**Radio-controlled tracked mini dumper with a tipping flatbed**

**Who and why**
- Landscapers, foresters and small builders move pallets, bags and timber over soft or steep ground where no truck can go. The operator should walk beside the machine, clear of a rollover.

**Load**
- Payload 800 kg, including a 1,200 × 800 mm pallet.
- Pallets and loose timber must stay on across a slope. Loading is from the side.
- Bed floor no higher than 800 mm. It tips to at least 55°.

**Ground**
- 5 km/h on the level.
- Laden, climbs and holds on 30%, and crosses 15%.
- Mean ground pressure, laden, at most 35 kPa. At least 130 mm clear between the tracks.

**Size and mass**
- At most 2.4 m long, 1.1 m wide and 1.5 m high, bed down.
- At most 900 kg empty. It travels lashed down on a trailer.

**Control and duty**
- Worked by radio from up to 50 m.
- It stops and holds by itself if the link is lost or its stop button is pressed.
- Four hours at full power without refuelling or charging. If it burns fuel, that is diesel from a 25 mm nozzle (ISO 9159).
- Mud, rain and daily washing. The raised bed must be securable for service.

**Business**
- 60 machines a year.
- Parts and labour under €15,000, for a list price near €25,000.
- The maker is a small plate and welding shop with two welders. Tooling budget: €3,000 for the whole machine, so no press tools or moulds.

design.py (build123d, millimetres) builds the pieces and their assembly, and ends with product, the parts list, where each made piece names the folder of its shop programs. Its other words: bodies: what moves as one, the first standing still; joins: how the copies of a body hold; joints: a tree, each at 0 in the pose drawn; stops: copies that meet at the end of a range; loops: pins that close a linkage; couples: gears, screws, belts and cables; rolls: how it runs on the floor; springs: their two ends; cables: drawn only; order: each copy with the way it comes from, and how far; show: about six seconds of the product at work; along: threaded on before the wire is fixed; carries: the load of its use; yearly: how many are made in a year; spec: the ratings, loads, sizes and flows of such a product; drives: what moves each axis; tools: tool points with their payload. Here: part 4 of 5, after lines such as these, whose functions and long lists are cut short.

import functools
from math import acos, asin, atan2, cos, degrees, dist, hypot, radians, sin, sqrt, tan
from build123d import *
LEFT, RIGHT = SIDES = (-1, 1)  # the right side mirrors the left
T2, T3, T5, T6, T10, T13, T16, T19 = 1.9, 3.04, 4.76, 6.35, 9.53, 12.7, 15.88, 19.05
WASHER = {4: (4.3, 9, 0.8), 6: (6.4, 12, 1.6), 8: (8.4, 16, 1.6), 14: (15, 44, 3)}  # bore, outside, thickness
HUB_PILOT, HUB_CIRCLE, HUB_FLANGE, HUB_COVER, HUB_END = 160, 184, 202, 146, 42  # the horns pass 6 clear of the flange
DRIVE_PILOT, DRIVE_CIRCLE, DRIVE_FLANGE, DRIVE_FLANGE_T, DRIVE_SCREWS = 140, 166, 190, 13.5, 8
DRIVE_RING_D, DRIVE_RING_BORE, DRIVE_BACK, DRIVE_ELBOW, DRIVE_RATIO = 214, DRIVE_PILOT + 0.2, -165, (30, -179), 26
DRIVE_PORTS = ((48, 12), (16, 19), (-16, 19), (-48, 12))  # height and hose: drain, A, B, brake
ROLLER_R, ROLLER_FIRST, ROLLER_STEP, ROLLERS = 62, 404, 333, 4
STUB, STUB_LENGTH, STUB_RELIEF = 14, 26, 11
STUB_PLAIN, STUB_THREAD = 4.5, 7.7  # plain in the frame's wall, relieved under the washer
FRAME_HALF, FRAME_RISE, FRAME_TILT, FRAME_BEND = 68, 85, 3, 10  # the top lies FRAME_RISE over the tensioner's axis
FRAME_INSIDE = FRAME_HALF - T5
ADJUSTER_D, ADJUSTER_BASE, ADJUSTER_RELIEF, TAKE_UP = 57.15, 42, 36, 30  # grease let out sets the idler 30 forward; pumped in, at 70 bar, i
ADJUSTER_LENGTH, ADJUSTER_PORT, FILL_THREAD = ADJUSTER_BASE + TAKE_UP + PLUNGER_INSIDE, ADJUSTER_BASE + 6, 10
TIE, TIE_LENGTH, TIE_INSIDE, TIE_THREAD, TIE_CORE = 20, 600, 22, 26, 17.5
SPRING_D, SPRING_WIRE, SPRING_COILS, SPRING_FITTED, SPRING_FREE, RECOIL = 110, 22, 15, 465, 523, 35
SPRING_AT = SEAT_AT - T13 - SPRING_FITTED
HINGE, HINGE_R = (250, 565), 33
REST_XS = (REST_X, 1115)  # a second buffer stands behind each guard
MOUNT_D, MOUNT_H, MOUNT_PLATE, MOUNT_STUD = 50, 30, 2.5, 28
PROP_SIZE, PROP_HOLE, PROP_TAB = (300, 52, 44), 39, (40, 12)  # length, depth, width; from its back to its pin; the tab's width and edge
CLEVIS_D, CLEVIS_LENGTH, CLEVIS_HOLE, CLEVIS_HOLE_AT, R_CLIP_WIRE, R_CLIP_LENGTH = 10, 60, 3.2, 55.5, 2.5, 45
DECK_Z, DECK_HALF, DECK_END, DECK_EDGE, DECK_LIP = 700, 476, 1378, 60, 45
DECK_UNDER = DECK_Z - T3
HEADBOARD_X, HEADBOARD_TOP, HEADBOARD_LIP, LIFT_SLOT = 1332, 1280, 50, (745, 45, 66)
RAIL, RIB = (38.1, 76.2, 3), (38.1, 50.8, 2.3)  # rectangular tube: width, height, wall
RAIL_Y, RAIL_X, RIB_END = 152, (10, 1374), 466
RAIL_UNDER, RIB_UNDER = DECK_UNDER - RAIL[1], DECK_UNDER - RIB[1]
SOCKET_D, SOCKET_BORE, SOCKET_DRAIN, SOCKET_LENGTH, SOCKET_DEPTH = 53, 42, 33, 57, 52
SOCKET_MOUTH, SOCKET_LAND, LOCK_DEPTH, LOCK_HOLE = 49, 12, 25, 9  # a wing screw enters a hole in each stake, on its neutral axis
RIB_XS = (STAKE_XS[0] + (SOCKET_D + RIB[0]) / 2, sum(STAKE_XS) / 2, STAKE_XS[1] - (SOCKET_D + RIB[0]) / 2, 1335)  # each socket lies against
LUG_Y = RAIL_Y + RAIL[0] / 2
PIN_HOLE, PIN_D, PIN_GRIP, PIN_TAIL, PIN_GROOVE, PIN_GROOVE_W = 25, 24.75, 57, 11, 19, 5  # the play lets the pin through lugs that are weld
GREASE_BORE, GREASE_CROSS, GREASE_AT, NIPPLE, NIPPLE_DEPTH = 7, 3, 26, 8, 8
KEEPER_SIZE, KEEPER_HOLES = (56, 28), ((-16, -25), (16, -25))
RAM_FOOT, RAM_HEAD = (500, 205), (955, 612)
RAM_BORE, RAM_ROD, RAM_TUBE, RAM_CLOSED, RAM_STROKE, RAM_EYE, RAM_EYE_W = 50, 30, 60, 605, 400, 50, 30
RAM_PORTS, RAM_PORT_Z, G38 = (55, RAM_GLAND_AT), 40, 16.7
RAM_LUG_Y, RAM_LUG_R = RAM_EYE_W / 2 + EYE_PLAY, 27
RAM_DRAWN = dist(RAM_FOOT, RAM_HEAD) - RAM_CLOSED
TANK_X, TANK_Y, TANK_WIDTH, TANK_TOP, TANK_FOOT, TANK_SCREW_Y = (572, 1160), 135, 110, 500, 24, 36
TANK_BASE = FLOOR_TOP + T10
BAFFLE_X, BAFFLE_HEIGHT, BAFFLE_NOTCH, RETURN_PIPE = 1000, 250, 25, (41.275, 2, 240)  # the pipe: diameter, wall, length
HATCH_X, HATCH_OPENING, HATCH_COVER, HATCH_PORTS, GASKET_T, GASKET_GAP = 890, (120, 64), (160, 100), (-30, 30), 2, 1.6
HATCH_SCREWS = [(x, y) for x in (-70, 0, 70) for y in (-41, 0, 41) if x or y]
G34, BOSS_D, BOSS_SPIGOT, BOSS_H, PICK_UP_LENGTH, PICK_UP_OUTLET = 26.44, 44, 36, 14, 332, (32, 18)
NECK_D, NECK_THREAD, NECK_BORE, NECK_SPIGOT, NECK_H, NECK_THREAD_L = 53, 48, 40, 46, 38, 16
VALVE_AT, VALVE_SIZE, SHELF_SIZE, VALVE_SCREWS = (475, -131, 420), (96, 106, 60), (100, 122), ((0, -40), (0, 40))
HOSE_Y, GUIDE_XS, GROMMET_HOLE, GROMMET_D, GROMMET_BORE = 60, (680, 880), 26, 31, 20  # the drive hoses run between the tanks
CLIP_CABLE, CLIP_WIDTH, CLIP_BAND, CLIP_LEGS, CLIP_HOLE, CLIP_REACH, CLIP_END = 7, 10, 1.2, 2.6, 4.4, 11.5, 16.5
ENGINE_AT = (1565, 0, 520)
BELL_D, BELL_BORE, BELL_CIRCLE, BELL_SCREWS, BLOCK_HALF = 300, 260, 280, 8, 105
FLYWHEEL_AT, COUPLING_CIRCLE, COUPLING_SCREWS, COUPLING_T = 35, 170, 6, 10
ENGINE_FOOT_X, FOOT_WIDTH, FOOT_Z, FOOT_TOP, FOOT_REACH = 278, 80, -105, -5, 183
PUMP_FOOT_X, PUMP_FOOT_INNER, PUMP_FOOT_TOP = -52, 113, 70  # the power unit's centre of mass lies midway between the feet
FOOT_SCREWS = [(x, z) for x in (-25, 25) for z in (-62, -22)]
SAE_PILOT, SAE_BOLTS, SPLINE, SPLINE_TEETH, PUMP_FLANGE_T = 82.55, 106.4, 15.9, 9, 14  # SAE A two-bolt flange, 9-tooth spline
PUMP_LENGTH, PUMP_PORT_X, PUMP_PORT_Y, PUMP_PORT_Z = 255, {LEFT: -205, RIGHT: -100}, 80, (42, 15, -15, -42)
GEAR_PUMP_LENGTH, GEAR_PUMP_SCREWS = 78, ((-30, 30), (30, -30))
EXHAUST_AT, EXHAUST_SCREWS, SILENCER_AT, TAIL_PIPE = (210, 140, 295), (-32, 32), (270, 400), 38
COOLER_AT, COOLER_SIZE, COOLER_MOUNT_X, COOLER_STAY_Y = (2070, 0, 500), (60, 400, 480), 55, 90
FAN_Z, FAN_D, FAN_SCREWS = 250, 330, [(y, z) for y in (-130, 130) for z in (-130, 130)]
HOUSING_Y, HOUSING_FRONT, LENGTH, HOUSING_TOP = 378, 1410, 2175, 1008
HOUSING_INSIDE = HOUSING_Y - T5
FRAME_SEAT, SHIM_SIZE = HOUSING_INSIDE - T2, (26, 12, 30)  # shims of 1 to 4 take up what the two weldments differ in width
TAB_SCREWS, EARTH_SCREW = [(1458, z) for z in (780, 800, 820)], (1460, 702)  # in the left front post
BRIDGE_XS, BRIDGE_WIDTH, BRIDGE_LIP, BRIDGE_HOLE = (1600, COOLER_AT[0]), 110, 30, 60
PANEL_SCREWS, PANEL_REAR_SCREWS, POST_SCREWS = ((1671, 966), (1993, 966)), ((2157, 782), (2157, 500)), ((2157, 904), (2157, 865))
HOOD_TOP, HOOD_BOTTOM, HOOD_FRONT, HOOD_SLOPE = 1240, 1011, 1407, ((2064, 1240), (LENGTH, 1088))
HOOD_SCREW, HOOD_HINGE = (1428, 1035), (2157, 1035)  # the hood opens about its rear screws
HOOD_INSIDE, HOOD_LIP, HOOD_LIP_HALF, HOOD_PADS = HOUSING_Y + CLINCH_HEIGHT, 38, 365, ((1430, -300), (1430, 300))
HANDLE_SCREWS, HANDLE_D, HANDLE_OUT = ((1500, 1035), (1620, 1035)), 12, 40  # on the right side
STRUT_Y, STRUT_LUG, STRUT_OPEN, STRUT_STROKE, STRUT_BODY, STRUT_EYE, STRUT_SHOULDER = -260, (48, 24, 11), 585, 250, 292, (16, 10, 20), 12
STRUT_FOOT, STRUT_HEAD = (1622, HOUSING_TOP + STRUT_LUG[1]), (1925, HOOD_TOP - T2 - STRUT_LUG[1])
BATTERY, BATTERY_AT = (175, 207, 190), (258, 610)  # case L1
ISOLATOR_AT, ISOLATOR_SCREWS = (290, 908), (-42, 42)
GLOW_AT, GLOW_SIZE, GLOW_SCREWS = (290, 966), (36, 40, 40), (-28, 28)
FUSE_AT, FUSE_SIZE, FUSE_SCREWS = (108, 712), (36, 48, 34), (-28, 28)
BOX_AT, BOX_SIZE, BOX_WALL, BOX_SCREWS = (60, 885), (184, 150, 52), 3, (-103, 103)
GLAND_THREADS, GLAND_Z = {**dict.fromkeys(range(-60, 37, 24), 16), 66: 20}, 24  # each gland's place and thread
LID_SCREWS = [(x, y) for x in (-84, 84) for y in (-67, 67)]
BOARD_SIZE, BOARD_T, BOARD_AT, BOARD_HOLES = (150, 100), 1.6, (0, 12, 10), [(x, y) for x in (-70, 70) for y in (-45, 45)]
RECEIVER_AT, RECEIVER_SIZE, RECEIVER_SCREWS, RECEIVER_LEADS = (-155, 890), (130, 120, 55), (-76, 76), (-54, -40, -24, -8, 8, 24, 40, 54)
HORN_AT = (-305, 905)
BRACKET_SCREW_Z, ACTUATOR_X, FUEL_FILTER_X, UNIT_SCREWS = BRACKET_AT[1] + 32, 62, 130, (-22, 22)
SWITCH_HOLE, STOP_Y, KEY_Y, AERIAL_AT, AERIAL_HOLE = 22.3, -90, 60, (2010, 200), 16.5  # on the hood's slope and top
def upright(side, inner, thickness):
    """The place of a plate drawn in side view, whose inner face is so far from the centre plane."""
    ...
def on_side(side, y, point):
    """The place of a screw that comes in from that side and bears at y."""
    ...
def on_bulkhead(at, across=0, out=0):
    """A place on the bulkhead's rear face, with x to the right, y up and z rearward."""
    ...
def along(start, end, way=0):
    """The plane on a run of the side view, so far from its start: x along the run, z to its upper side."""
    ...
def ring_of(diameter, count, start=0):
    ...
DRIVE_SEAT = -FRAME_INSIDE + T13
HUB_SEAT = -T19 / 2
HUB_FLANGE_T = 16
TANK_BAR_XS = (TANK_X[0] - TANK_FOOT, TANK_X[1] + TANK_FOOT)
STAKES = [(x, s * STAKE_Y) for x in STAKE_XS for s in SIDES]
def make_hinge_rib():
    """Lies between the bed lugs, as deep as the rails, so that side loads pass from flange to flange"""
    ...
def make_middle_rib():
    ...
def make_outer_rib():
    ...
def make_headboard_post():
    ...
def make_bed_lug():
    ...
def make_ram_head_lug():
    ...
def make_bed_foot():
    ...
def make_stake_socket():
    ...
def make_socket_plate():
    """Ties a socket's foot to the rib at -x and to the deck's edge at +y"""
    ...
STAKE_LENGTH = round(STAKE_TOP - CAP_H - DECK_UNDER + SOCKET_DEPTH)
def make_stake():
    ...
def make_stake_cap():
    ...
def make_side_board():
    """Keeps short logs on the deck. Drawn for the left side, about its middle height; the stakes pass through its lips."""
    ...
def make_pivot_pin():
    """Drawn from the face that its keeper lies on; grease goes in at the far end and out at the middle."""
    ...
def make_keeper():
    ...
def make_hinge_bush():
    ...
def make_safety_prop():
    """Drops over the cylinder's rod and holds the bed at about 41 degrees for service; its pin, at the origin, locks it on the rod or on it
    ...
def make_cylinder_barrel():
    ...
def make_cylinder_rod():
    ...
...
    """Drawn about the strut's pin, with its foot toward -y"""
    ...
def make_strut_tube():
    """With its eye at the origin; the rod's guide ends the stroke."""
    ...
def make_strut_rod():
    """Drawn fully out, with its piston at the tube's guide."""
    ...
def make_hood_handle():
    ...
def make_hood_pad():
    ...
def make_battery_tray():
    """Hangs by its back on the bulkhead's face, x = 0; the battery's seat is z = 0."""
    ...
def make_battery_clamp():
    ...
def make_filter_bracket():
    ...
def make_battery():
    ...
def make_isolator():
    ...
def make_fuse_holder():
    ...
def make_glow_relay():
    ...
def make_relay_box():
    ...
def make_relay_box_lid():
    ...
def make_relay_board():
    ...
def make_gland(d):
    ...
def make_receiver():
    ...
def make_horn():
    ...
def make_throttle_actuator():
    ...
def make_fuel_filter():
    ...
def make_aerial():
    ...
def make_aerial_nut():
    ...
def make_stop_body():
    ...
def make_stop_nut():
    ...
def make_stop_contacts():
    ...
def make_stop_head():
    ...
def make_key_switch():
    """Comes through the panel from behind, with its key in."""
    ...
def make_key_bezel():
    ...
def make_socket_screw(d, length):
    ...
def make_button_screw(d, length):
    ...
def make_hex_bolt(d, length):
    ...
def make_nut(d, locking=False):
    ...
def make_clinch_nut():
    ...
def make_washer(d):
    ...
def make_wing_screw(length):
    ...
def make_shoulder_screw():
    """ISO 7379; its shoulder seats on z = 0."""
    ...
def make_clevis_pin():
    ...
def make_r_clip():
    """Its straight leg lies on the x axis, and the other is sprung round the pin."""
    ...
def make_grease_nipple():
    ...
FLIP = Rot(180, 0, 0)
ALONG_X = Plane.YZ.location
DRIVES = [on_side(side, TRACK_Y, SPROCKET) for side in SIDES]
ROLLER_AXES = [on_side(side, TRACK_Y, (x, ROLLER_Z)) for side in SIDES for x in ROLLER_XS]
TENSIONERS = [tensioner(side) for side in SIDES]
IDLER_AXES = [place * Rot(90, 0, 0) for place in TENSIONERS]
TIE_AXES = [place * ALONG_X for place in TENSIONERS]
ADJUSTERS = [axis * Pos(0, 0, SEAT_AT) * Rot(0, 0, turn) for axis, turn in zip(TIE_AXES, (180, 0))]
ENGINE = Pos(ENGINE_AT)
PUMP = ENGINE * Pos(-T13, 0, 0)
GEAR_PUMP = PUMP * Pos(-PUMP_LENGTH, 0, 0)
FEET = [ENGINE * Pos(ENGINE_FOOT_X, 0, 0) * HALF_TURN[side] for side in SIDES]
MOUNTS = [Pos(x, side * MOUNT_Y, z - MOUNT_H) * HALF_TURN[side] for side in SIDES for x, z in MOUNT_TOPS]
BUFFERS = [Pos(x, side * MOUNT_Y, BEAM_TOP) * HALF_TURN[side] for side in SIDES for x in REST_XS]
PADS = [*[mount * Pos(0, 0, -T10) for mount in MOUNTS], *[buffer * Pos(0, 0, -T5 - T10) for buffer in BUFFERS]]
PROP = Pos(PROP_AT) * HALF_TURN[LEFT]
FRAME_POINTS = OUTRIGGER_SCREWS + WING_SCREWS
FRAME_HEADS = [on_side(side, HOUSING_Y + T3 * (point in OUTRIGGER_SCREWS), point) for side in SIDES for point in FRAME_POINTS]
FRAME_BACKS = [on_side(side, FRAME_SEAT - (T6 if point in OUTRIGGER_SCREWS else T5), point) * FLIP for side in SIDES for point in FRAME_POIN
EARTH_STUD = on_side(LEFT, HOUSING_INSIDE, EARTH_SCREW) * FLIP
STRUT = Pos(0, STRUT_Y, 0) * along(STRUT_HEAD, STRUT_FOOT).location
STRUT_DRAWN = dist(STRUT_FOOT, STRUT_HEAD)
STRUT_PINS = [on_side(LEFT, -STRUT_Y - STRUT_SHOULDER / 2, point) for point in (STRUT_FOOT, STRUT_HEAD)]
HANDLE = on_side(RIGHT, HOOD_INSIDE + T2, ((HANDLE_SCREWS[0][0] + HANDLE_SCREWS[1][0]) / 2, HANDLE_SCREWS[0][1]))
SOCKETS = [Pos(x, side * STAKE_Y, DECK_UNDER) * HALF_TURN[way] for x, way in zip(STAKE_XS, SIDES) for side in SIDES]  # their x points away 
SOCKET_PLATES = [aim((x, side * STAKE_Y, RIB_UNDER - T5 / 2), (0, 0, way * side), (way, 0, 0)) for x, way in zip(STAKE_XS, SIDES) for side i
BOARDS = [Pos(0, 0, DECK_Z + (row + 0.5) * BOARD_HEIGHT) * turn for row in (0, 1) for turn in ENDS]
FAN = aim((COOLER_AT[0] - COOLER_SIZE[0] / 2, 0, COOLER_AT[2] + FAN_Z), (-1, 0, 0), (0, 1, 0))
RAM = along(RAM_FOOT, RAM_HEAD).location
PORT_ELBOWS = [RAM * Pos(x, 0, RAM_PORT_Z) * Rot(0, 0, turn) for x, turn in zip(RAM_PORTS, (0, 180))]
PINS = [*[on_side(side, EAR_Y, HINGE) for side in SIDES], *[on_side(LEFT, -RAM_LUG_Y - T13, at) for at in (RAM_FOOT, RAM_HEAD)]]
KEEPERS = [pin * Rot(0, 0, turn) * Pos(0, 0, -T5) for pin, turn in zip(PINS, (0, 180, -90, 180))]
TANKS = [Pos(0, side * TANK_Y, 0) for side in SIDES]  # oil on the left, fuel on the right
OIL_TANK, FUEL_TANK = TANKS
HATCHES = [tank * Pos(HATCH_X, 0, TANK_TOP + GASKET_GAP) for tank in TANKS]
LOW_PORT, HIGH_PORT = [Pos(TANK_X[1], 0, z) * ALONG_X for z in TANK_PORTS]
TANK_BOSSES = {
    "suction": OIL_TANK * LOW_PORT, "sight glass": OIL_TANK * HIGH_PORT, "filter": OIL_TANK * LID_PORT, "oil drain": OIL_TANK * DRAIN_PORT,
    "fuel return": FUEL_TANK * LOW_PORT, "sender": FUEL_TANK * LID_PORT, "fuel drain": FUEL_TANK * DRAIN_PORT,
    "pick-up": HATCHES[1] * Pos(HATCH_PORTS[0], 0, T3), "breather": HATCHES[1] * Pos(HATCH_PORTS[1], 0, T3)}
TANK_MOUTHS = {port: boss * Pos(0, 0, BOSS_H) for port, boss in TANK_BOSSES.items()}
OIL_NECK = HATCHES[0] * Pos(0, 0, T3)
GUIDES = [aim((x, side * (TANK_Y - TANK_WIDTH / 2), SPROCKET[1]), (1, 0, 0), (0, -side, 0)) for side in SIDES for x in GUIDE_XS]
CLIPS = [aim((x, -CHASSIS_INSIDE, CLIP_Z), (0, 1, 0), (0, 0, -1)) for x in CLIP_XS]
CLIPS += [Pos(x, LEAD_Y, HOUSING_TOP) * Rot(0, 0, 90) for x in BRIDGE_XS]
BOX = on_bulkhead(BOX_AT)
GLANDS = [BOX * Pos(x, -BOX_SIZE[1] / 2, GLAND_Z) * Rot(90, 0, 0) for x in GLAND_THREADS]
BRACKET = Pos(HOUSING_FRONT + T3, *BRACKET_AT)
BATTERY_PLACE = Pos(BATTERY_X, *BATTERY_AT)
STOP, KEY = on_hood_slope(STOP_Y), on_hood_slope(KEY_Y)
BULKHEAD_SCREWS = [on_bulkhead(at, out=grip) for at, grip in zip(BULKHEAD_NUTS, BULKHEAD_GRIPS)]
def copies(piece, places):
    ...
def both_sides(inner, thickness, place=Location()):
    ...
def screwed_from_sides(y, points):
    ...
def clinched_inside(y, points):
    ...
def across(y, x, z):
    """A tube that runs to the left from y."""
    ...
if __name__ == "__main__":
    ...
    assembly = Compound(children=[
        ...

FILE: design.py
        across(RAIL_Y - RAIL[0] / 2, RIB_XS[0], DECK_UNDER - RAIL[1] / 2) * make_hinge_rib(),  # Hinge rib-1
        *copies(make_middle_rib(), [across(RAIL_Y - RAIL[0] / 2, x, DECK_UNDER - RIB[1] / 2) for x in RIB_XS[1:]]),  # Middle rib
        *copies(make_outer_rib(), [across(y, x, DECK_UNDER - RIB[1] / 2) for y in (-LUG_Y, RIB_END) for x in RIB_XS]),  # Outer rib
        *copies(make_headboard_post(), [Pos(HEADBOARD_X + T3 + RIB[0] / 2, side * RAIL_Y, DECK_Z) for side in SIDES]),  # Headboard post
        *copies(make_bed_lug(), both_sides(LUG_Y, T19)),  # Bed lug
        *copies(make_ram_head_lug(), both_sides(RAM_LUG_Y, T13)),  # Ram head lug
        *copies(make_bed_foot(), [Pos(x, side * RAIL_Y, RAIL_UNDER - T19 / 2) for side in SIDES for x in REST_XS]),  # Bed foot
        *copies(make_stake_socket(), SOCKETS),  # Stake socket
        *copies(make_socket_plate(), SOCKET_PLATES),  # Socket plate
        *copies(make_stake(), [socket * Pos(0, 0, -SOCKET_DEPTH) for socket in SOCKETS]),  # Stake
        *copies(make_wing_screw(12), [socket * Pos(SOCKET_D / 2, 0, -LOCK_DEPTH) * ALONG_X for socket in SOCKETS]),  # Stake screw
        *copies(make_stake_cap(), [Pos(x, y, DECK_UNDER - SOCKET_DEPTH + STAKE_LENGTH) for x, y in STAKES]),  # Stake cap
        *copies(make_side_board(), BOARDS),  # Side board
        *copies(make_hinge_bush(), screwed_from_sides(LUG_Y + T19, [HINGE])),  # Hinge bush
        *copies(make_pivot_pin(), PINS),  # Pivot pin
        *copies(make_grease_nipple(), [pin * Pos(0, 0, PIN_GRIP) for pin in PINS]),  # Grease nipple
        *copies(make_keeper(), KEEPERS),  # Keeper
        *copies(make_socket_screw(8, 16), [keeper * Pos(x, y) * FLIP for keeper in KEEPERS for x, y in KEEPER_HOLES]),  # Keeper screw
        RAM * make_cylinder_barrel(),  # Cylinder barrel-1
        RAM * Pos(RAM_DRAWN, 0, 0) * make_cylinder_rod(),  # Cylinder rod-1
        PORT_ELBOWS[0] * make_port_elbow(),  # Burst valve-1
        PORT_ELBOWS[1] * make_port_elbow(),  # Restrictor-1
        *copies(make_mount_plate(), BUFFERS),  # Buffer plate
        *copies(make_buffer_rubber(), BUFFERS),  # Buffer rubber
        PROP * make_safety_prop(),  # Safety prop-1
        PROP * Pos(0, 0, PROP_SIZE[2]) * make_clevis_pin(),  # Prop pin-1
        PROP * Pos(0, 0, PROP_SIZE[2] - CLEVIS_HOLE_AT) * Rot(0, 0, 90) * make_r_clip(),  # Prop clip-1

        *copies(make_tank_base(), [tank * Pos(0, 0, TANK_BASE) for tank in TANKS]),  # Tank base
        *copies(make_tank_shell(), TANKS),  # Tank shell
        *copies(make_tank_wall(), [tank * Plane.XZ.offset(-TANK_WIDTH / 2).location for tank in TANKS]),  # Tank wall
        *copies(make_tank_lid(), [tank * Pos(0, 0, TANK_ROOF) for tank in TANKS]),  # Tank lid
        *copies(make_tank_baffle(), [tank * Pos(BAFFLE_X, 0, TANK_FLOOR) * ALONG_X for tank in TANKS]),  # Tank baffle
        TANK_BOSSES["filter"] * Pos(0, 0, -T6) * FLIP * make_return_pipe(),  # Return pipe-1
        *copies(make_hatch_gasket(), [place * Pos(0, 0, -(GASKET_GAP + GASKET_T) / 2) for place in HATCHES]),  # Hatch gasket
        HATCHES[0] * make_oil_hatch(),  # Oil hatch-1
        HATCHES[1] * make_fuel_hatch(),  # Fuel hatch-1
        *copies(make_hex_bolt(6, 12), [place * Pos(x, y, T3) for place in HATCHES for x, y in HATCH_SCREWS]),  # Hatch bolt
        *copies(make_hose_guide(), GUIDES),  # Hose guide
        *copies(make_grommet(), [guide * Pos(TANK_Y - TANK_WIDTH / 2 - HOSE_Y, z) for guide in GUIDES for z, _ in DRIVE_PORTS]),  # Grommet
        *copies(make_cable_clip(), CLIPS),  # Cable clip
        *copies(make_washer(4), [clip * Pos(CLIP_REACH, 0, CLIP_LEGS) for clip in CLIPS]),  # Clip washer
        *copies(make_button_screw(4, 8), [clip * Pos(CLIP_REACH, 0, CLIP_LEGS + WASHER[4][2]) for clip in CLIPS]),  # Clip screw
        *copies(make_port_boss(), TANK_BOSSES.values()),  # Port boss
        FUEL_TANK * HIGH_PORT * make_hose_tail(),  # Hose tail-1
        FUEL_TANK * HIGH_PORT * Pos(0, 0, -T3) * make_filler_flap(),  # Filler flap-1
        OIL_NECK * make_filler_neck(),  # Filler neck-1
        *copies(make_filler_cap(), [neck * Pos(0, 0, NECK_H) for neck in (OIL_NECK, FUEL_NECK)]),  # Filler cap
        *copies(make_hex_bolt(6, 12), [tank * Pos(x, k * TANK_SCREW_Y, TANK_FLOOR) for tank in TANKS for x in TANK_BAR_XS for k in (-1, 1)]),  # Tank bolt
        *copies(make_tank_adaptor(), [TANK_MOUTHS["suction"], TANK_MOUTHS["fuel return"]]),  # Tank adaptor
        *copies(make_drain_plug(), [TANK_MOUTHS["oil drain"], TANK_MOUTHS["fuel drain"]]),  # Drain plug
        TANK_MOUTHS["sight glass"] * make_sight_glass(),  # Sight glass-1
        TANK_MOUTHS["filter"] * make_return_filter(),  # Return filter-1
        TANK_MOUTHS["sender"] * make_level_sender(),  # Level sender-1
        TANK_MOUTHS["pick-up"] * make_fuel_pick_up(),  # Fuel pick-up-1
        TANK_MOUTHS["breather"] * make_breather(),  # Breather-1
        Pos(VALVE_AT) * make_distributor(),  # Distributor-1
        *copies(make_socket_screw(8, 60), [Pos(VALVE_AT) * Pos(x, y, VALVE_SIZE[2] - 8) for x, y in VALVE_SCREWS]),  # Distributor screw

        ENGINE * make_engine(),  # Engine-1
        ENGINE * make_flywheel(),  # Flywheel-1
        ENGINE * make_coupling(),  # Coupling-1
        *copies(make_socket_screw(8, 25), [ENGINE * ALONG_X * Pos(x, y, FLYWHEEL_AT - COUPLING_T) * FLIP for x, y in ring_of(COUPLING_CIRCLE, COUPLING_SCREWS)]),  # Coupling screw
        ENGINE * ALONG_X * make_pump_plate(),  # Pump plate-1
        *copies(make_socket_screw(8, 30), [PUMP * ALONG_X * Pos(y, z, -T6 if abs(y) > PUMP_FOOT_INNER else 0) * FLIP
                                           for y, z in ring_of(BELL_CIRCLE, BELL_SCREWS, 22.5)]),  # Pump plate screw
        ENGINE * make_left_pump_foot(),  # Left pump foot-1
        ENGINE * make_right_pump_foot(),  # Right pump foot-1
        PUMP * make_travel_pump(),  # Travel pump-1
        PUMP * make_pump_shaft(),  # Pump shaft-1
        *copies(make_hex_bolt(10, 30), [PUMP * ALONG_X * Pos(x, y, -PUMP_FLANGE_T) * FLIP for x, y in ring_of(SAE_BOLTS, 2)]),  # Pump bolt
        GEAR_PUMP * make_gear_pump(),  # Gear pump-1
        GEAR_PUMP * make_gear_pump_shaft(),  # Gear pump shaft-1
        *copies(make_socket_screw(8, 90), [GEAR_PUMP * ALONG_X * Pos(x, y, -GEAR_PUMP_LENGTH) * FLIP for x, y in GEAR_PUMP_SCREWS]),  # Gear pump screw
        *copies(make_engine_foot(), FEET),  # Engine foot
        *copies(make_hex_bolt(10, 25), [foot * on_side(RIGHT, BLOCK_HALF + T6, at) for foot in FEET for at in FOOT_SCREWS]),  # Foot bolt
        *copies(make_mount_plate(), [mount * end for mount in MOUNTS for end in (Location(), Pos(0, 0, MOUNT_H) * FLIP)]),  # Mount plate
        *copies(make_mount_rubber(), MOUNTS),  # Mount rubber
        *copies(make_nut(10, True), [mount * Pos(0, 0, MOUNT_H + grip) for mount, grip in zip(MOUNTS, [T6, T6, 6] * 2)]),  # Mount nut
        *copies(make_nut(10, True), [pad * FLIP for pad in PADS]),  # Pad nut
        ENGINE * make_silencer(),  # Silencer-1
        *copies(make_hex_bolt(8, 25), [ENGINE * Pos(EXHAUST_AT) * Pos(x, 0, 8) for x in EXHAUST_SCREWS]),  # Silencer bolt
        Pos(COOLER_AT) * make_cooler(),  # Cooler-1
        FAN * make_fan(),  # Fan-1
        *copies(make_socket_screw(6, 16), [FAN * Pos(x, y, 4) for x, y in FAN_SCREWS]),  # Fan screw
        Pos(BRIDGE_XS[0], 0, HOUSING_TOP) * make_air_cleaner(),  # Air cleaner-1
        *copies(make_hex_bolt(8, 16), [place * Pos(0, side * COOLER_STAY_Y) for place in (Pos(BRIDGE_XS[0], 0, HOUSING_TOP - T3) * FLIP, Pos(BRIDGE_XS[1], 0, HOUSING_TOP))
                                       for side in SIDES]),  # Bridge bolt

        Location() * make_bulkhead(),  # Bulkhead-1
        *copies(make_side_frame(), both_sides(HOUSING_INSIDE, T5)),  # Side frame
        *copies(make_bridge(), [Pos(x, 0, HOUSING_TOP - T3) for x in BRIDGE_XS]),  # Bridge
        *copies(make_post_plate(), both_sides(HOUSING_Y, T3)),  # Post plate
        *copies(make_button_screw(8, 30), FRAME_HEADS),  # Frame screw
        *copies(make_frame_shim(), [shim * Pos(*point) for shim in both_sides(FRAME_SEAT, T2) for point in FRAME_POINTS]),  # Frame shim
        *copies(make_washer(8), FRAME_BACKS),  # Frame washer
        *copies(make_nut(8, True), [place * Pos(0, 0, WASHER[8][2]) for place in FRAME_BACKS]),  # Frame nut
        upright(LEFT, HOUSING_INSIDE - T5, T5) * make_post_tab(),  # Post tab-1
        *copies(make_button_screw(6, 12), [on_side(LEFT, HOUSING_Y, point) for point in TAB_SCREWS]),  # Tab screw
        on_side(LEFT, HOUSING_Y, EARTH_SCREW) * make_button_screw(6, 16),  # Earth screw-1
        EARTH_STUD * make_nut(6, True),  # Earth nut-1
        Location() * make_rear_panel(),  # Rear panel-1
        *copies(make_side_panel(), both_sides(HOUSING_Y, T2)),  # Side panel
        Location() * make_hood(),  # Hood-1
        *copies(make_button_screw(6, 16), screwed_from_sides(HOUSING_Y, POST_SCREWS) + screwed_from_sides(HOUSING_Y + T2, PANEL_REAR_SCREWS)),  # Rear panel screw
        *copies(make_button_screw(6, 12), screwed_from_sides(HOUSING_Y + T2, PANEL_SCREWS)),  # Panel screw
        *copies(make_clinch_nut(), screwed_from_sides(HOUSING_Y, [HOOD_SCREW])),  # Hood nut
        *copies(make_button_screw(6, 12), screwed_from_sides(HOOD_INSIDE + T2, [HOOD_SCREW])),  # Hood screw
        *copies(make_hood_bush(), screwed_from_sides(HOUSING_Y, [HOOD_HINGE])),  # Hood bush
        *copies(make_washer(6), screwed_from_sides(HOUSING_Y + HOOD_BUSH_LENGTH, [HOOD_HINGE])),  # Hinge washer
        *copies(make_button_screw(6, 20), screwed_from_sides(HOUSING_Y + HOOD_BUSH_LENGTH + WASHER[6][2], [HOOD_HINGE])),  # Hinge screw
        *copies(make_hood_pad(), [Pos(x, y, HOUSING_TOP) * FLIP for x, y in HOOD_PADS]),  # Hood pad
        HANDLE * make_hood_handle(),  # Hood handle-1
        *copies(make_button_screw(6, 12), [on_side(RIGHT, HOOD_INSIDE, point) * FLIP for point in HANDLE_SCREWS]),  # Handle screw
        STRUT_PINS[0] * Pos(0, 0, -T5) * make_strut_lug(),  # Strut lug-1
        STRUT_PINS[1] * FLIP * make_strut_lug(),  # Hood lug-1
        STRUT * make_strut_tube(),  # Strut tube-1
        STRUT * Pos(STRUT_DRAWN - STRUT_OPEN, 0, 0) * make_strut_rod(),  # Strut rod-1
        *copies(make_shoulder_screw(), STRUT_PINS),  # Strut screw
        *copies(make_nut(6), [pin * Pos(0, 0, -T5) * FLIP for pin in STRUT_PINS]),  # Strut nut
        *copies(make_clinch_nut(), [on_bulkhead(at, out=-T3) * FLIP for at in BULKHEAD_NUTS]),  # Bulkhead nut
        *copies(make_clinch_nut(), clinched_inside(HOUSING_INSIDE - T2, POST_SCREWS + PANEL_REAR_SCREWS)),  # Rear panel nut
        *copies(make_clinch_nut(), clinched_inside(HOUSING_INSIDE, [*PANEL_SCREWS, HOOD_HINGE])),  # Side frame nut

        *copies(make_button_screw(6, 16), BULKHEAD_SCREWS[:2]),  # Clamp screw
        *copies(make_button_screw(6, 12), BULKHEAD_SCREWS[2:]),  # Bulkhead screw
        Pos(HOUSING_FRONT + T3, *BATTERY_AT) * make_battery_tray(),  # Battery tray-1
        BATTERY_PLACE * make_battery(),  # Battery-1
        Pos(HOUSING_FRONT + 2 * T3, BATTERY_AT[0], BATTERY_AT[1] + BATTERY[2]) * make_battery_clamp(),  # Battery clamp-1
        on_bulkhead(ISOLATOR_AT) * make_isolator(),  # Isolator-1
        on_bulkhead(FUSE_AT) * make_fuse_holder(),  # Main fuse-1
        on_bulkhead(GLOW_AT) * make_glow_relay(),  # Glow relay-1
        BOX * make_relay_box(),  # Relay box-1
        BOX * Pos(BOARD_AT) * make_relay_board(),  # Relay board-1
        *copies(make_socket_screw(3, 8), [BOX * Pos(BOARD_AT) * Pos(x, y, BOARD_T) for x, y in BOARD_HOLES]),  # Board screw
        BOX * Pos(0, 0, BOX_SIZE[2]) * make_relay_box_lid(),  # Relay box lid-1
        *copies(make_socket_screw(4, 12), [BOX * Pos(x, y, BOX_SIZE[2] + 4) for x, y in LID_SCREWS]),  # Lid screw
        *copies(make_gland(16), GLANDS[:-1]),  # Cable gland
        GLANDS[-1] * make_gland(20),  # Supply gland-1
        on_bulkhead(RECEIVER_AT) * make_receiver(),  # Receiver-1
        on_bulkhead(HORN_AT) * make_horn(),  # Horn-1
        BRACKET * make_filter_bracket(),  # Filter bracket-1
        BRACKET * Pos(ACTUATOR_X, 0, T3) * make_throttle_actuator(),  # Throttle actuator-1
        BRACKET * Pos(FUEL_FILTER_X, 0, 0) * make_fuel_filter(),  # Fuel filter-1
        *copies(make_button_screw(6, 12), [BRACKET * place * Pos(0, y) for place in (Pos(ACTUATOR_X, 0, 0) * FLIP, Pos(FUEL_FILTER_X, 0, T3)) for y in UNIT_SCREWS]),  # Bracket screw
        Pos(*AERIAL_AT, HOOD_TOP) * make_aerial(),  # Aerial-1
        Pos(*AERIAL_AT, HOOD_TOP - T2) * FLIP * make_aerial_nut(),  # Aerial nut-1
        STOP * make_stop_body(),  # Stop button body-1
        STOP * make_stop_head(),  # Stop button head-1
        STOP * make_stop_nut(),  # Stop button nut-1
        STOP * make_stop_contacts(),  # Stop button contacts-1
        KEY * make_key_switch(),  # Key switch-1
        KEY * make_key_bezel(),  # Key bezel-1
    ])


# ---------------------------------------------------------------- the product

BLACK, WHITE, RED, YELLOW, ZINC = "#141418 paint", "#ece9e0 paint", "#6e1a2c paint", "#d9a521 paint", "zinc steel"
S235, S355, C45 = "mild steel S235", "structural steel S355", "steel C45"
SIDE_NAMES = ("left", "right")
X, Y, Z = Vector(1, 0, 0), Vector(0, 1, 0), Vector(0, 0, 1)
TENSION_WAY = Vector(cos(radians(FRAME_TILT)), 0, -sin(radians(FRAME_TILT)))
RAM_WAY, STRUT_WAY, SLOPE_WAY, NECK_WAY = along(RAM_FOOT, RAM_HEAD).x_dir, along(STRUT_FOOT, STRUT_HEAD).x_dir, along(*HOOD_SLOPE).z_dir, Plane(FUEL_NECK).z_dir


def made(material, finish, *names):
    return {name: {"folder": name.lower().replace(" ", "_"), "material": material, "finish": finish} for name in names}


def bought(name, material, finish, grams, *threads):
    return {"bought": name, "material": material, "finish": finish, "grams": grams, **({"threads": list(threads)} if threads else {})}


def thread(d, start, end, male=False, pitch=None):
    return {"male": male, "d": d, "pitch": pitch or {3: 0.5, 4: 0.7, 6: 1, 8: 1.25, 10: 1.5}[d], "from": list(start), "to": list(end)}


def tapped(d, points, start, end, plane=Plane.XY):
    return [thread(d, plane.from_local_coords((*point, start)), plane.from_local_coords((*point, end))) for point in points]


def names(piece, *numbers):
    return [f"{piece}-{number}" for number in numbers]


def some(piece, count, batch=0):
    """So many copies of a piece: its first batch, or a later one."""
    return names(piece, *range(batch * count + 1, (batch + 1) * count + 1))


def joined(how, base, *others):
    return [[other, base, how] for group in others for other in ([group] if isinstance(group, str) else group)]


def put(what, way=None, travel=100):
    return {"put": [what] if isinstance(what, str) else list(what), **({"from": list(way), "travel": travel} if way else {})}


def led(what, *path):
    return {"put": [what] if isinstance(what, str) else list(what), "path": [list(move) for move in path]}


def group(name, *steps):
    return {"group": name, "steps": list(steps)}


FINAL_DRIVE = "hydraulic final drive: piston motor 12.5 cm3, 210 bar, planetary reducer 26:1, spring brake 700 N m"
DIESEL = "diesel engine, 2 cylinders, 0.57 l, water-cooled, 10 kW at 3600 rpm, fuel lift pump, 12 V starter, glow plugs 20 A, 40 A alternator"
TANDEM = "tandem variable piston pump 2 x 9 cm3, 210 bar, SAE A, 12 V proportional controls, charge pump and brake release valve"
CYLINDER = "hydraulic cylinder 50/30 x 400, eye ends for 25 mm pins, 180 bar"
GEAR_PUMP_UNIT = "gear pump 3.2 cm3, 180 bar, tang drive, fed through its flange from the travel pump's inlet"
MOUNT, BUFFER = "rubber buffer mount 50 x 30 M10, two studs 28 mm", "rubber buffer 50 x 30 M10, one stud 28 mm"
STOP_BUTTON = "emergency stop button 22 mm, 40 mm head, twist release, 2 NC"
IDLER_BEARING = "cylindrical roller bearing NJ 205 E, 25 x 52 x 15, static rating 27 kN"
GAS_STRUT = f"gas spring with eyes 8/18, stroke {STRUT_STROKE}, length {STRUT_OPEN}, 150 N"
ENCLOSURE = "enclosure IP65 184 x 150 x 56"
MOUNT_THREAD = thread(10, (0, 0, 0), (0, 0, -MOUNT_STUD), True)
PORT_THREAD = thread(G34, (0, 0, 0), (0, 0, -14), True, 1.814)
SWITCH_THREAD, SWITCH_NUT_THREAD = thread(22, (0, 0, -0.5), (0, 0, -13), True, 1.5), thread(22, (0, 0, -T2), (0, 0, -T2 - 6), False, 1.5)

PIECES = {
    **made(S355, BLACK, "Chassis side", "Left track frame", "Right track frame", "Inner plate", "Drive ring", "Abutment", "Track skid", "Lashing eye",
           "Hinge boss", "Hinge ear", "Ram foot lug", "Yoke arm", "Yoke head", "Adjuster barrel", "Spring seat", "Front seat", "Guide bar",
           "Drive spacer", "Front web", "Rear web", "Outrigger", "Rest beam", "Stake"),
    **made(S235, BLACK, "Floor", "Cross tube", "Hinge tube", "Cross bar", "Mount pad", "Valve shelf", "Left rear wing", "Right rear wing",
           "Belly guard", "Oval cover", "Stop sleeve", "Tank base", "Tank shell", "Tank wall", "Tank lid", "Hose guide", "Port boss", "Filler neck",
           "Pump plate", "Engine foot", "Left pump foot", "Right pump foot", "Bulkhead", "Side frame", "Bridge", "Battery tray", "Battery clamp",
           "Side ledge", "Prop tab", "Neck bracket", "Fuel neck", "Hose tail", "Oil hatch", "Fuel hatch", "Post plate", "Strut lug"),
    **made(S235, "steel", "Tank baffle", "Return pipe"),
    **made(S235, WHITE, "Deck", "Headboard", "Cheek", "Bed rail", "Hinge rib", "Middle rib", "Outer rib", "Headboard post", "Bed foot", "Stake socket", "Socket plate"),
    **made(S355, WHITE, "Bed lug", "Ram head lug"),
    **made("steel DC01", RED, "Hood", "Side panel", "Rear panel"),
    "Hood lug": {"folder": "strut_lug", "material": S235, "finish": RED},
    **made(S235, YELLOW, "Left hazard guard", "Right hazard guard", "Safety prop"),
    **made("aluminium 5052-H32", "aluminium", "Left mud strip", "Right mud strip", "Side board"),
    **made(S235, ZINC, "Keeper", "Filter bracket", "Frame shim", "Post tab"),
    **made(C45, BLACK, "Roller", "Sprocket"),
    **made(C45, ZINC, "Roller shaft", "Idler shaft"),
    **made(C45, "chrome", "Plunger"),
    **made("rubber NBR", "black rubber", "Hatch gasket"),
    **made("ductile iron", BLACK, "Idler"),
    **made("spring steel", BLACK, "Recoil spring"),
    **made("alloy steel 42CrMo4", ZINC, "Pivot pin"),
    **made("phosphor bronze", "bronze", "Hinge bush", "Hood bush"),
    **made("FR4", "green plastic", "Relay board"),

    "Track": bought("rubber track 180 x 72 x 58, steel cords and forged cores", "rubber", "black rubber", 48000),
    "Drive case": bought(FINAL_DRIVE, "ductile iron", BLACK, 12000, *tapped(10, ring_of(DRIVE_CIRCLE, DRIVE_SCREWS, 22.5), DRIVE_SEAT, DRIVE_SEAT + DRIVE_FLANGE_T)),
    "Drive hub": bought(FINAL_DRIVE, "steel", BLACK, 6500, *tapped(10, ring_of(HUB_CIRCLE, DRIVE_SCREWS), HUB_SEAT, HUB_SEAT - HUB_FLANGE_T)),
    "Drive rotor": bought(FINAL_DRIVE, "steel", "steel", 1600),
    "Drive brake": bought(FINAL_DRIVE, "steel", "bronze", 1000),
    "Drive planets": bought(FINAL_DRIVE, "steel", "steel", 1100),
    "Drive face seal": bought(FINAL_DRIVE, "steel", "steel", 200),
    "Drive bearing cone": bought(FINAL_DRIVE, "bearing steel", "steel", 380),
    "Drive bearing cup": bought(FINAL_DRIVE, "bearing steel", "steel", 220),
    "Bearing inner ring": {"bought": "BEARING 6205"},
    "Bearing outer ring": {"bought": "BEARING 6205"},
    "Idler bearing inner ring": bought(IDLER_BEARING, "bearing steel", "steel", 45),
    "Idler bearing outer ring": bought(IDLER_BEARING, "bearing steel", "steel", 90),
    "Plunger seal": bought("hydraulic rod seal 25 x 35 x 7, polyurethane u-cup, 400 bar", "polyurethane 93 shore a", "blue", 3.2),
    "Wiper": bought("rod wiper 35 x 45 x 7, polyurethane in a steel case, to press in", "polyurethane 93 shore a", "blue", 9),
    "Fill valve": bought("track adjuster's grease fill and release valve, M10 x 1 taper thread, 700 bar", "steel", ZINC, 30, thread(FILL_THREAD, (0, 0, 0), (0, 0, -10), True, 1)),
    "Circlip": bought("bore circlip DIN 472 52 x 2, groove 55 x 2.15", "spring steel", "blackened spring steel", 8.8),
    "Shaft seal": bought("rotary shaft seal 25 x 52 x 7, type AS with dust lip, nbr", "rubber NBR", "black rubber", 18),
    "Roller washer": bought("large or penny washer ISO7093 M14, 44 x 3, zinc steel", "mild steel", ZINC, 31.6),
    "Stake cap": bought("ribbed end plug for tube 41.3 x 2.5 to 4", "polyethylene", "black plastic", 9),
    "Grease nipple": bought("cone-head grease nipple M8 x 1", ZINC, ZINC, 4.4, thread(NIPPLE, (0, 0, 0), (0, 0, -5.5), True, 1)),
    "Cylinder barrel": bought(CYLINDER, "steel", BLACK, 5175, *[thread(G38, (x, 0, RAM_PORT_Z), (x, 0, RAM_PORT_Z - 12), False, 1.337) for x in RAM_PORTS]),
    "Cylinder rod": bought(CYLINDER, "steel, hard chromed", "chrome", 3810),
    "Burst valve": bought("hose-burst valve elbow G 3/8 with adjustable sealed stud, 350 bar", "steel", ZINC, 120, thread(G38, (0, 0, 0), (0, 0, -10), True, 1.337)),
    "Restrictor": bought("restrictor elbow G 3/8 with adjustable sealed stud, 1.8 mm orifice, 350 bar", "steel", ZINC, 110, thread(G38, (0, 0, 0), (0, 0, -10), True, 1.337)),
    "Stake screw": bought("wing screw M6 x 12, DIN 316, zinc steel", "malleable iron and steel 4.6", ZINC, 13.5, thread(6, (0, 0, 0), (0, 0, -12), True)),
    "Buffer plate": bought(BUFFER, ZINC, ZINC, 55, MOUNT_THREAD),
    "Buffer rubber": bought(BUFFER, "rubber NR", "black rubber", 60),
    "Mount plate": bought(MOUNT, ZINC, ZINC, 55, MOUNT_THREAD),
    "Mount rubber": bought(MOUNT, "rubber NR", "black rubber", 55),
    "Filler cap": bought("sealed filler cap M48 x 2 with captive gasket, 0.1 bar pressure valve and vacuum valve", "PA6", "black plastic", 55, thread(NECK_THREAD, (0, 0, 0), (0, 0, -14), False, 2)),
    "Filler flap": bought("push-in non-return flap for a 27 mm filler tail, bore 24, with sealing ribs, for diesel", "PA6", "black plastic", 2.5),
    "Tank adaptor": bought("hose adaptor G 3/4 with strainer and captive face seal", "steel", ZINC, 110, PORT_THREAD),
    "Sight glass": bought("oil sight glass G 3/4 with captive face seal", "aluminium", "aluminium", 35, PORT_THREAD),
    "Level sender": bought("fuel level sender G 3/4 with captive face seal, 300 long, 12 V", "stainless steel 304", "stainless steel", 220, PORT_THREAD),
    "Fuel pick-up": bought("fuel pick-up G 3/4 with adjustable sealed stud, pipe 10 x 332, side outlet", "stainless steel 304", "stainless steel", 240, PORT_THREAD),
    "Breather": bought("fuel tank breather G 3/4 with float and roll-over valve, captive face seal", "aluminium", "aluminium", 55, PORT_THREAD),
    "Drain plug": bought("screw plug G 3/4 with captive face seal, hexagon socket 12", "steel", ZINC, 75, thread(G34, (0, 0, 0), (0, 0, -12), True, 1.814)),
    "Return filter": bought("spin-on return filter G 3/4 with adjustable sealed stud, 10 micron, 40 l/min", "aluminium", "grey paint", 1200, PORT_THREAD),
    "Distributor": bought("proportional distributor, one section, 20 l/min, 12 V 1.5 A, manual override, relief 160 bar, port relief 70 bar with anti-cavitation on B", "cast iron", ZINC, 4800),

    "Engine": bought(DIESEL, "cast iron", "#22262a paint", 62000, *tapped(8, ring_of(BELL_CIRCLE, BELL_SCREWS, 22.5), 0, 20, Plane.YZ),
                     *[hole for side in SIDES for hole in tapped(10, [(ENGINE_FOOT_X + x, z) for x, z in FOOT_SCREWS], side * BLOCK_HALF, side * (BLOCK_HALF - 22), Plane.XZ)],
                     *tapped(8, [(EXHAUST_AT[0] + x, EXHAUST_AT[1]) for x in EXHAUST_SCREWS], EXHAUST_AT[2], EXHAUST_AT[2] - 20)),
    "Flywheel": bought(DIESEL, "cast iron", "cast iron", 11000, *tapped(8, ring_of(COUPLING_CIRCLE, COUPLING_SCREWS), FLYWHEEL_AT, FLYWHEEL_AT + 20, Plane.YZ)),
    "Coupling": bought("flexible flange coupling, 9-tooth spline, 75 N m", "PA6-GF30", "black plastic", 900),
    "Travel pump": bought(TANDEM, "cast iron", BLACK, 14000, *tapped(8, GEAR_PUMP_SCREWS, -PUMP_LENGTH, 18 - PUMP_LENGTH, Plane.YZ)),
    "Pump shaft": bought(TANDEM, "steel", "steel", 640),
    "Gear pump": bought(GEAR_PUMP_UNIT, "aluminium", "aluminium", 1530),
    "Gear pump shaft": bought(GEAR_PUMP_UNIT, "steel", "steel", 70),
    "Silencer": bought("exhaust silencer 120 x 290 with tail pipe", "aluminised steel", "dark grey paint", 3600),
    "Cooler": bought("combined radiator and oil cooler 400 x 480", "aluminium", BLACK, 7500,
                     *tapped(8, [(0, side * COOLER_STAY_Y) for side in SIDES], COOLER_STAY, COOLER_STAY - 18),
                     *tapped(6, [(y, FAN_Z + z) for y, z in FAN_SCREWS], -COOLER_SIZE[0] / 2, 14 - COOLER_SIZE[0] / 2, Plane.YZ)),
    "Fan": bought("cooling fan 330 mm with guard, 12 V 80 W", "PA6-GF30", "black plastic", 1600),
    "Air cleaner": bought("dry air cleaner 130 x 320", "PP", "black plastic", 1300, *tapped(8, [(0, side * COOLER_STAY_Y) for side in SIDES], 0, 16)),
    "Fuel filter": bought("diesel filter with water trap", "aluminium", "dark grey paint", 550, *tapped(6, [(0, y) for y in UNIT_SCREWS], 0, -12)),
    "Throttle actuator": bought("throttle cable actuator 12 V 1 A", "aluminium", "black plastic", 400, *tapped(6, [(0, y) for y in UNIT_SCREWS], 0, 12)),
    "Battery": bought("lead-acid starter battery 12 V 45 Ah, case L1, with terminal covers", "PP", "black plastic", 12000),
    "Isolator": bought("battery isolator switch 12 V 250 A", "PA6", "black plastic", 280),
    "Main fuse": bought("covered fuse holder with 40 A fuse and two through terminals, 12 V", "PA6", "black plastic", 70),
    "Glow relay": bought("glow plug relay with 8 s timer and 30 A fuse, 12 V", "PA6", "black plastic", 90),
    "Relay box": bought(ENCLOSURE, "PC", "dark grey plastic", 270, *tapped(4, LID_SCREWS, BOX_SIZE[2], BOX_SIZE[2] - 12),
                        *tapped(3, [(BOARD_AT[0] + x, BOARD_AT[1] + y) for x, y in BOARD_HOLES], BOARD_AT[2], BOARD_AT[2] - 8),
                        *[thread(d, (x, -BOX_SIZE[1] / 2, GLAND_Z), (x, BOX_WALL - BOX_SIZE[1] / 2, GLAND_Z), False, 1.5) for x, d in GLAND_THREADS.items()]),
    "Relay box lid": bought(ENCLOSURE + ", lid", "PC", "dark grey plastic", 130),
    "Cable gland": {"bought": "GLAND M16", "finish": "black plastic"},
    "Supply gland": bought("nylon cable gland for a tapped wall, M20 x 1.5, for cable to 13 mm", "PA6", "black plastic", 13, thread(20, (0, 0, 0), (0, 0, -8), True, 1.5)),
    "Receiver": bought("radio receiver 12 V 6 W, 8 PWM and 4 switched outputs 2 A, two-channel stop output, two sealed 23-way plugs 17 A, range 100 m", "PA6", "dark grey plastic", 900),
    "Horn": bought("horn 12 V 3 A", "steel", BLACK, 220),
    "Aerial": bought("roof aerial 433 MHz, M16", "PA6", "black plastic", 70, thread(16, (0, 0, 0), (0, 0, -14), True, 1.5)),
    "Aerial nut": bought("panel nut M16 x 1.5", "brass", "brass", 9, thread(16, (0, 0, 0), (0, 0, 6), False, 1.5)),
    "Stop button body": bought(STOP_BUTTON, "PA6", "black plastic", 14, SWITCH_THREAD),
    "Stop button head": bought(STOP_BUTTON, "PA6", "red plastic", 14),
    "Stop button nut": bought(STOP_BUTTON, "PA6", "grey plastic", 4, SWITCH_NUT_THREAD),
    "Stop button contacts": bought(STOP_BUTTON, "PA6", "grey plastic", 28),
    "Key switch": bought("ignition key switch M22, off and run, 12 V 10 A, IP65", "zinc alloy", "chrome", 95, thread(22, (0, 0, -T2), (0, 0, 9), True, 1.5)),
    "Key bezel": bought("knurled bezel nut M22 x 1.5", "brass", "chrome", 14, thread(22, (0, 0, 0), (0, 0, 7), False, 1.5)),
    "Strut tube": bought(GAS_STRUT, S235, BLACK, 182),
    "Strut rod": bought(GAS_STRUT, "steel C35", "chrome", 134),
    "Strut screw": bought("shoulder screw 8 x 12, M6, ISO 7379, 12.9", "alloy steel 12.9", "blackened steel", 11.9, thread(6, (0, 0, -2.6), (0, 0, -11), True)),
    "Hood handle": bought("bow handle 120 x 40, bar 12, tapped M6", "aluminium", BLACK, 55, *tapped(6, [(side * dist(*HANDLE_SCREWS) / 2, 0) for side in SIDES], 0, 14)),
    "Hood pad": {"bought": "FOOT 20x3"},
    "Grommet": bought("split hose grommet for a 26 mm hole, bore 20, 3 mm panel", "rubber NBR", "black rubber", 4),
    "Cable clip": {**bought("nylon P-clip 7 mm, 10 wide, M4, black", "PA6", "black plastic", 0.7), "flexible": True},
    "Prop pin": bought("clevis pin ISO2341 B 10 x 60, 3.2 mm cross hole, zinc-plated", "free-cutting steel", ZINC, 44),
    "Prop clip": {**bought("R-clip 2.5 mm, for 9 to 13 mm pin, DIN11024, zinc-plated", "spring steel", ZINC, 4.1), "flexible": True},

    **{name: {"bought": size, "finish": ZINC} for name, size in {
        "Belly bolt": "ISO4017 M6x12", "Tank bolt": "ISO4017 M6x12", "Bridge bolt": "ISO4017 M8x16", "Silencer bolt": "ISO4017 M8x25",
        "Foot bolt": "ISO4017 M10x25", "Pump bolt": "ISO4017 M10x30", "Clip screw": "ISO7380 M4x8", "Guard screw": "ISO7380 M6x12", "Strip screw": "ISO7380 M6x12",
        "Panel screw": "ISO7380 M6x12", "Bulkhead screw": "ISO7380 M6x12", "Bracket screw": "ISO7380 M6x12", "Rear panel screw": "ISO7380 M6x16",
        "Clamp screw": "ISO7380 M6x16", "Frame screw": "ISO7380 M8x30", "Board screw": "ISO4762 M3x8", "Lid screw": "ISO4762 M4x12", "Fan screw": "ISO4762 M6x16",
        "Keeper screw": "ISO4762 M8x16", "Coupling screw": "ISO4762 M8x25", "Pump plate screw": "ISO4762 M8x30", "Yoke screw": "ISO4762 M8x35",
        "Distributor screw": "ISO4762 M8x60", "Gear pump screw": "ISO4762 M8x90", "Drive screw": "ISO4762 M10x25", "Sprocket screw": "ISO4762 M10x35",
        "Frame nut": "ISO7040 M8", "Mount nut": "ISO7040 M10", "Pad nut": "ISO7040 M10", "Roller nut": "ISO7040 M14", "Tie rod nut": "ISO4032 M20",
        "Hatch bolt": "ISO4017 M6x12", "Hood screw": "ISO7380 M6x12", "Handle screw": "ISO7380 M6x12", "Tab screw": "ISO7380 M6x12", "Earth screw": "ISO7380 M6x16",
        "Hinge screw": "ISO7380 M6x20", "Seat screw": "ISO4762 M8x20", "Plunger screw": "ISO4762 M10x35", "Earth nut": "ISO7040 M6", "Strut nut": "ISO4032 M6",
        "Hinge washer": "ISO7089 M6", "Clip washer": "ISO7089 M4", "Frame washer": "ISO7089 M8", "Tie rod": f"ROD M{TIE}x{TIE_LENGTH}",
        **dict.fromkeys(("Chassis nut", "Cover nut", "Bulkhead nut", "Side frame nut", "Rear panel nut", "Hood nut"), "CLINCH M6")}.items()},
    "Cover screw": {"bought": "ISO7380 M6x12", "finish": "blackened steel"},
}
# Screws in tapped metal or clinch nuts get medium threadlocker, which also seals the hatch bolts; the hood's front screws and the wing screws stay dry.
# The nuts on screws, studs and rods have nylon inserts or are jammed; the strut's two get threadlocker.
PIECES["Roller shaft"]["threads"] = [thread(STUB, (0, 0, end * (FRAME_INSIDE + STUB_THREAD)), (0, 0, end * (FRAME_INSIDE + STUB_LENGTH)), True, 2) for end in (-1, 1)]

WHEELS = [(f"{SIDE_NAMES[k // ROLLERS]} roller {k % ROLLERS + 1}", f"Roller-{k + 1}", f"Roller shaft-{k + 1}", axis) for k, axis in enumerate(ROLLER_AXES)]
WHEELS += [(f"{SIDE_NAMES[k]} idler", f"Idler-{k + 1}", f"Idler shaft-{k + 1}", axis) for k, axis in enumerate(IDLER_AXES)]
FRAMES = ("Left track frame-1", "Right track frame-1")


def rings(k, which):
    """The inner or the outer rings of a wheel's two bearings."""
    return some(f"Bearing {which} ring", 2, k) if k < len(ROLLER_AXES) else some(f"Idler bearing {which} ring", 2, k - len(ROLLER_AXES))


def opening(hinge, foot, head, length):
    """How far a hinge turns until the pins of its cylinder or strut are so far apart."""
    a, b = dist(hinge, foot), dist(hinge, head)
    shut, opened = [degrees(acos((a ** 2 + b ** 2 - c ** 2) / (2 * a * b))) for c in (dist(foot, head), length)]
    return round(opened - shut, 1)


TIP_ANGLE = opening(HINGE, RAM_FOOT, RAM_HEAD, RAM_CLOSED + RAM_STROKE)
HOOD_ANGLE = opening(HOOD_HINGE, STRUT_FOOT, STRUT_HEAD, STRUT_OPEN)
UNSCREWED = 13 * 360

BODIES = {
    "chassis": ["Floor-1"],  # with the tracks, which run round their wheels, and the drives' planet wheels
    "bed": ["Deck-1", "Headboard-1", *[name for piece, count in (
        ("Cheek", 2), ("Bed rail", 2), ("Hinge rib", 1), ("Middle rib", 3), ("Outer rib", 8), ("Headboard post", 2), ("Bed lug", 2), ("Ram head lug", 2), ("Bed foot", 4),
        ("Stake socket", 4), ("Socket plate", 4), ("Stake", 4), ("Stake screw", 4), ("Stake cap", 4), ("Side board", 4), ("Hinge bush", 2)) for name in some(piece, count)],
        "Pivot pin-4", "Grease nipple-4", "Keeper-4", *some("Keeper screw", 2, 3)],
    "cylinder barrel": ["Cylinder barrel-1", "Burst valve-1", "Restrictor-1"],
    "cylinder rod": ["Cylinder rod-1"],
    "crankshaft": ["Flywheel-1", "Coupling-1", "Pump shaft-1", "Gear pump shaft-1", *some("Coupling screw", COUPLING_SCREWS)],
    "hood": [*[f"{piece}-1" for piece in ("Hood", "Hood lug", "Hood handle", "Aerial", "Aerial nut", "Stop button body", "Stop button head", "Stop button nut",
                                          "Stop button contacts", "Key switch", "Key bezel")], *some("Handle screw", 2), "Strut screw-2", "Strut nut-2"],
    "strut rod": ["Strut rod-1"],
    "strut tube": ["Strut tube-1"],
    **{name: [wheel, *rings(k, "outer"), *some("Circlip", 2, k), *some("Shaft seal", 2, k)] for k, (name, wheel, _, _) in enumerate(WHEELS)},
}
JOINTS = [
    {"name": "tip", "type": "hinge", "on": "chassis", "moves": "bed", "at": [HINGE[0], 0, HINGE[1]], "axis": [0, -1, 0], "range": [0, TIP_ANGLE]},
    {"name": "cylinder swing", "type": "hinge", "on": "chassis", "moves": "cylinder barrel", "at": [RAM_FOOT[0], 0, RAM_FOOT[1]], "axis": [0, -1, 0], "range": [0, 46]},
    {"name": "cylinder stroke", "type": "slide", "on": "cylinder barrel", "moves": "cylinder rod", "at": [RAM_HEAD[0], 0, RAM_HEAD[1]], "axis": list(RAM_WAY),
     "range": [0, RAM_STROKE - RAM_DRAWN]},
    {"name": "engine", "type": "hinge", "on": "chassis", "moves": "crankshaft", "at": list(ENGINE_AT), "axis": [1, 0, 0]},
    {"name": "hood", "type": "hinge", "on": "chassis", "moves": "hood", "at": [HOOD_HINGE[0], 0, HOOD_HINGE[1]], "axis": [0, 1, 0], "range": [0, HOOD_ANGLE],
     "after": {f"{hand} hood screw": UNSCREWED for hand in SIDE_NAMES}, "holds_by": ["Strut tube-1", "Strut rod-1"]},
    {"name": "strut swing", "type": "hinge", "on": "chassis", "moves": "strut rod", "at": [STRUT_FOOT[0], STRUT_Y, STRUT_FOOT[1]], "axis": [0, -1, 0], "range": [-1, 3]},
    {"name": "strut stroke", "type": "slide", "on": "strut rod", "moves": "strut tube", "at": list(STRUT.position), "axis": list(STRUT_WAY), "range": [0, STRUT_OPEN - STRUT_DRAWN]},
]
STOPS = [{"joint": "tip", "at": 0, "between": ["Bed foot-1", "Buffer rubber-1"]}, {"joint": "tip", "at": TIP_ANGLE, "between": ["Cylinder rod-1", "Cylinder barrel-1"]},
         {"joint": "hood", "at": HOOD_ANGLE, "between": ["Strut tube-1", "Strut rod-1"]}]
COUPLES, DRIVE_LIST, SPRINGS = [], [], []
for k, hand in enumerate(SIDE_NAMES):
    n, centre = k + 1, list(DRIVES[k].position)
    BODIES[f"{hand} sprocket"] = [f"Drive hub-{n}", f"Sprocket-{n}", *some("Sprocket screw", DRIVE_SCREWS, k), *some("Drive bearing cup", 2, k)]
    BODIES[f"{hand} motor shaft"] = [f"Drive rotor-{n}"]
    BODIES[f"{hand} adjuster"] = [*[f"{piece}-{n}" for piece in ("Adjuster barrel", "Wiper", "Fill valve", "Tie rod", "Spring seat", "Recoil spring")], *some("Tie rod nut", 3, k)]
    BODIES[f"{hand} yoke"] = [*[f"{piece}-{n}" for piece in ("Yoke head", "Idler shaft", "Plunger", "Plunger seal", "Plunger screw")],
                              *some("Yoke arm", 2, k), *some("Yoke screw", 4, k), *rings(2 * ROLLERS + k, "inner")]
    BODIES[f"{hand} hood screw"] = [f"Hood screw-{n}"]
    JOINTS += [
        {"name": f"{hand} drive", "type": "hinge", "on": "chassis", "moves": f"{hand} sprocket", "at": centre, "axis": [0, -1, 0]},
        {"name": f"{hand} motor", "type": "hinge", "on": "chassis", "moves": f"{hand} motor shaft", "at": centre, "axis": [0, -1, 0]},
        {"name": f"{hand} recoil", "type": "slide", "on": "chassis", "moves": f"{hand} adjuster", "at": list(ADJUSTERS[k].position), "axis": list(-TENSION_WAY), "range": [0, RECOIL]},
        # The grease behind the plunger holds the setting, and the track ends its outward travel.
        {"name": f"{hand} tension", "type": "slide", "on": f"{hand} adjuster", "moves": f"{hand} yoke", "at": list(TENSIONERS[k].position), "axis": list(-TENSION_WAY),
         "range": [0, TAKE_UP], "holds_by": "load"},
        {"name": f"{hand} hood screw", "type": "screw", "on": "chassis", "moves": f"{hand} hood screw", "at": [HOOD_SCREW[0], SIDES[k] * HOOD_INSIDE, HOOD_SCREW[1]],
         "axis": [0, SIDES[k], 0], "pitch": 1, "range": [0, UNSCREWED], "comes_out": True}]
    COUPLES.append({"follows": f"{hand} motor", "drive": f"{hand} drive", "ratio": -DRIVE_RATIO, "between": [f"Drive rotor-{n}", f"Drive hub-{n}"], "unit": True})
    # 12.5 cm3 at 105 and 210 bar through 26:1, 87% efficient; 89 rpm on 13 teeth of 72 is 5 km/h
    DRIVE_LIST.append({"joint": f"{hand} drive", "by": [f"Drive case-{n}", f"Drive hub-{n}"], "rated": 470, "peak": 945, "speed": 534, "brake": True})
    STOPS += [{"joint": f"{hand} recoil", "at": 0, "between": [f"Tie rod nut-{3 * k + 2}", f"Front seat-{n}"]},
              {"joint": f"{hand} recoil", "at": RECOIL, "between": [f"Spring seat-{n}", f"Stop sleeve-{n}"]},
              {"joint": f"{hand} tension", "at": TAKE_UP, "between": [f"Plunger-{n}", f"Adjuster barrel-{n}"]}]
    SPRINGS.append({"copy": f"Recoil spring-{n}", "from": ["chassis", list((TIE_AXES[k] * Pos(0, 0, SPRING_AT)).position)],
                    "to": [f"{hand} adjuster", list((TIE_AXES[k] * Pos(0, 0, SPRING_AT + SPRING_FITTED)).position)]})
for name, wheel, _, axis in WHEELS:
    hand = name.split()[0]
    n = SIDE_NAMES.index(hand) + 1
    JOINTS.append({"name": name, "type": "hinge", "on": f"{hand} yoke" if "idler" in name else "chassis", "moves": name, "at": list(axis.position), "axis": [0, -1, 0]})
    COUPLES.append({"follows": name, "drive": f"{hand} drive", "between": [wheel, f"Sprocket-{n}"], "belt": f"Track-{n}"})
# The 50 bore gives 19.6 kN at 100 bar and 31.4 kN at the relief's 160, on an arm that falls from 435 to 264 mm.
# The rod side stays open, through a restrictor, to a port relief of 70 bar, so it is never shut in and pulls the bed down with 8.8 kN at most.
DRIVE_LIST.append({"joint": "tip", "by": ["Cylinder barrel-1", "Cylinder rod-1"], "rated": 5100, "peak": 8200, "speed": 10, "brake": True})

BOSSES = {port: f"Port boss-{n}" for n, port in enumerate(TANK_BOSSES, 1)}
# All welds are MAG: fillets, or flare welds where a round face meets a flat one.
JOINS = [
    *joined("weld", "Deck-1", "Headboard-1", some("Cheek", 2), some("Bed rail", 2), "Hinge rib-1", some("Middle rib", 3), some("Outer rib", 8), some("Stake socket", 4),
            some("Headboard post", 2)),
    *joined("weld", "Headboard-1", some("Cheek", 2), some("Headboard post", 2)),
    *joined("weld", "Middle rib-2", some("Ram head lug", 2)),
    *joined("weld", "Deck-1", some("Ram head lug", 2)),
    *joined("weld", "Hinge tube-1", some("Hinge ear", 2)),
    *joined("weld", "Cross tube-1", some("Ram foot lug", 2)),
    *joined("weld", "Floor-1", some("Ram foot lug", 2), some("Cross bar", 2)),
    *joined("weld", "Chassis side-1", "Valve shelf-1"),
    *joined("weld", "Chassis side-2", "Prop tab-1", "Neck bracket-1"),
    *joined("weld", "Neck bracket-1", "Fuel neck-1"),
    *[[f"Stake socket-{n}", f"Outer rib-{rib}", "weld"] for n, rib in enumerate((1, 5, 3, 7), 1)],
    *[join for n, rib in enumerate((1, 5, 3, 7), 1) for join in joined("weld", f"Socket plate-{n}", f"Stake socket-{n}", f"Outer rib-{rib}", "Deck-1")],
    *joined("weld", "Tank shell-1", BOSSES["suction"], BOSSES["sight glass"]),
    *joined("weld", "Tank shell-2", BOSSES["fuel return"], "Hose tail-1"),
    *joined("press", "Hose tail-1", "Filler flap-1"),
    *joined("weld", "Tank lid-1", BOSSES["filter"], "Return pipe-1"),
    *joined("weld", "Tank lid-2", BOSSES["sender"]),
    *joined("weld", "Oil hatch-1", "Filler neck-1"),
    *joined("weld", "Fuel hatch-1", BOSSES["pick-up"], BOSSES["breather"]),
    *joined("weld", "Bridge-1", "Strut lug-1"),
    *joined("weld", "Hood-1", "Hood lug-1"),
    *joined("glue", "Bulkhead-1", some("Hood pad", 2)),
    ["Prop clip-1", "Prop pin-1", "clamp"], ["Prop pin-1", "Safety prop-1", "rests"],
    *joined("rests", "Deck-1", some("Side board", 2)), *[[f"Side board-{n + 2}", f"Side board-{n}", "rests"] for n in (1, 2)],
    *joined("press", "Bulkhead-1", some("Bulkhead nut", len(BULKHEAD_NUTS))),
    *joined("press", "Rear panel-1", some("Rear panel nut", 8)),
    *[join for n in range(1, 5) for join in ([f"Stake cap-{n}", f"Stake-{n}", "press"], [f"Stake-{n}", f"Stake socket-{n}", "rests"])],
]
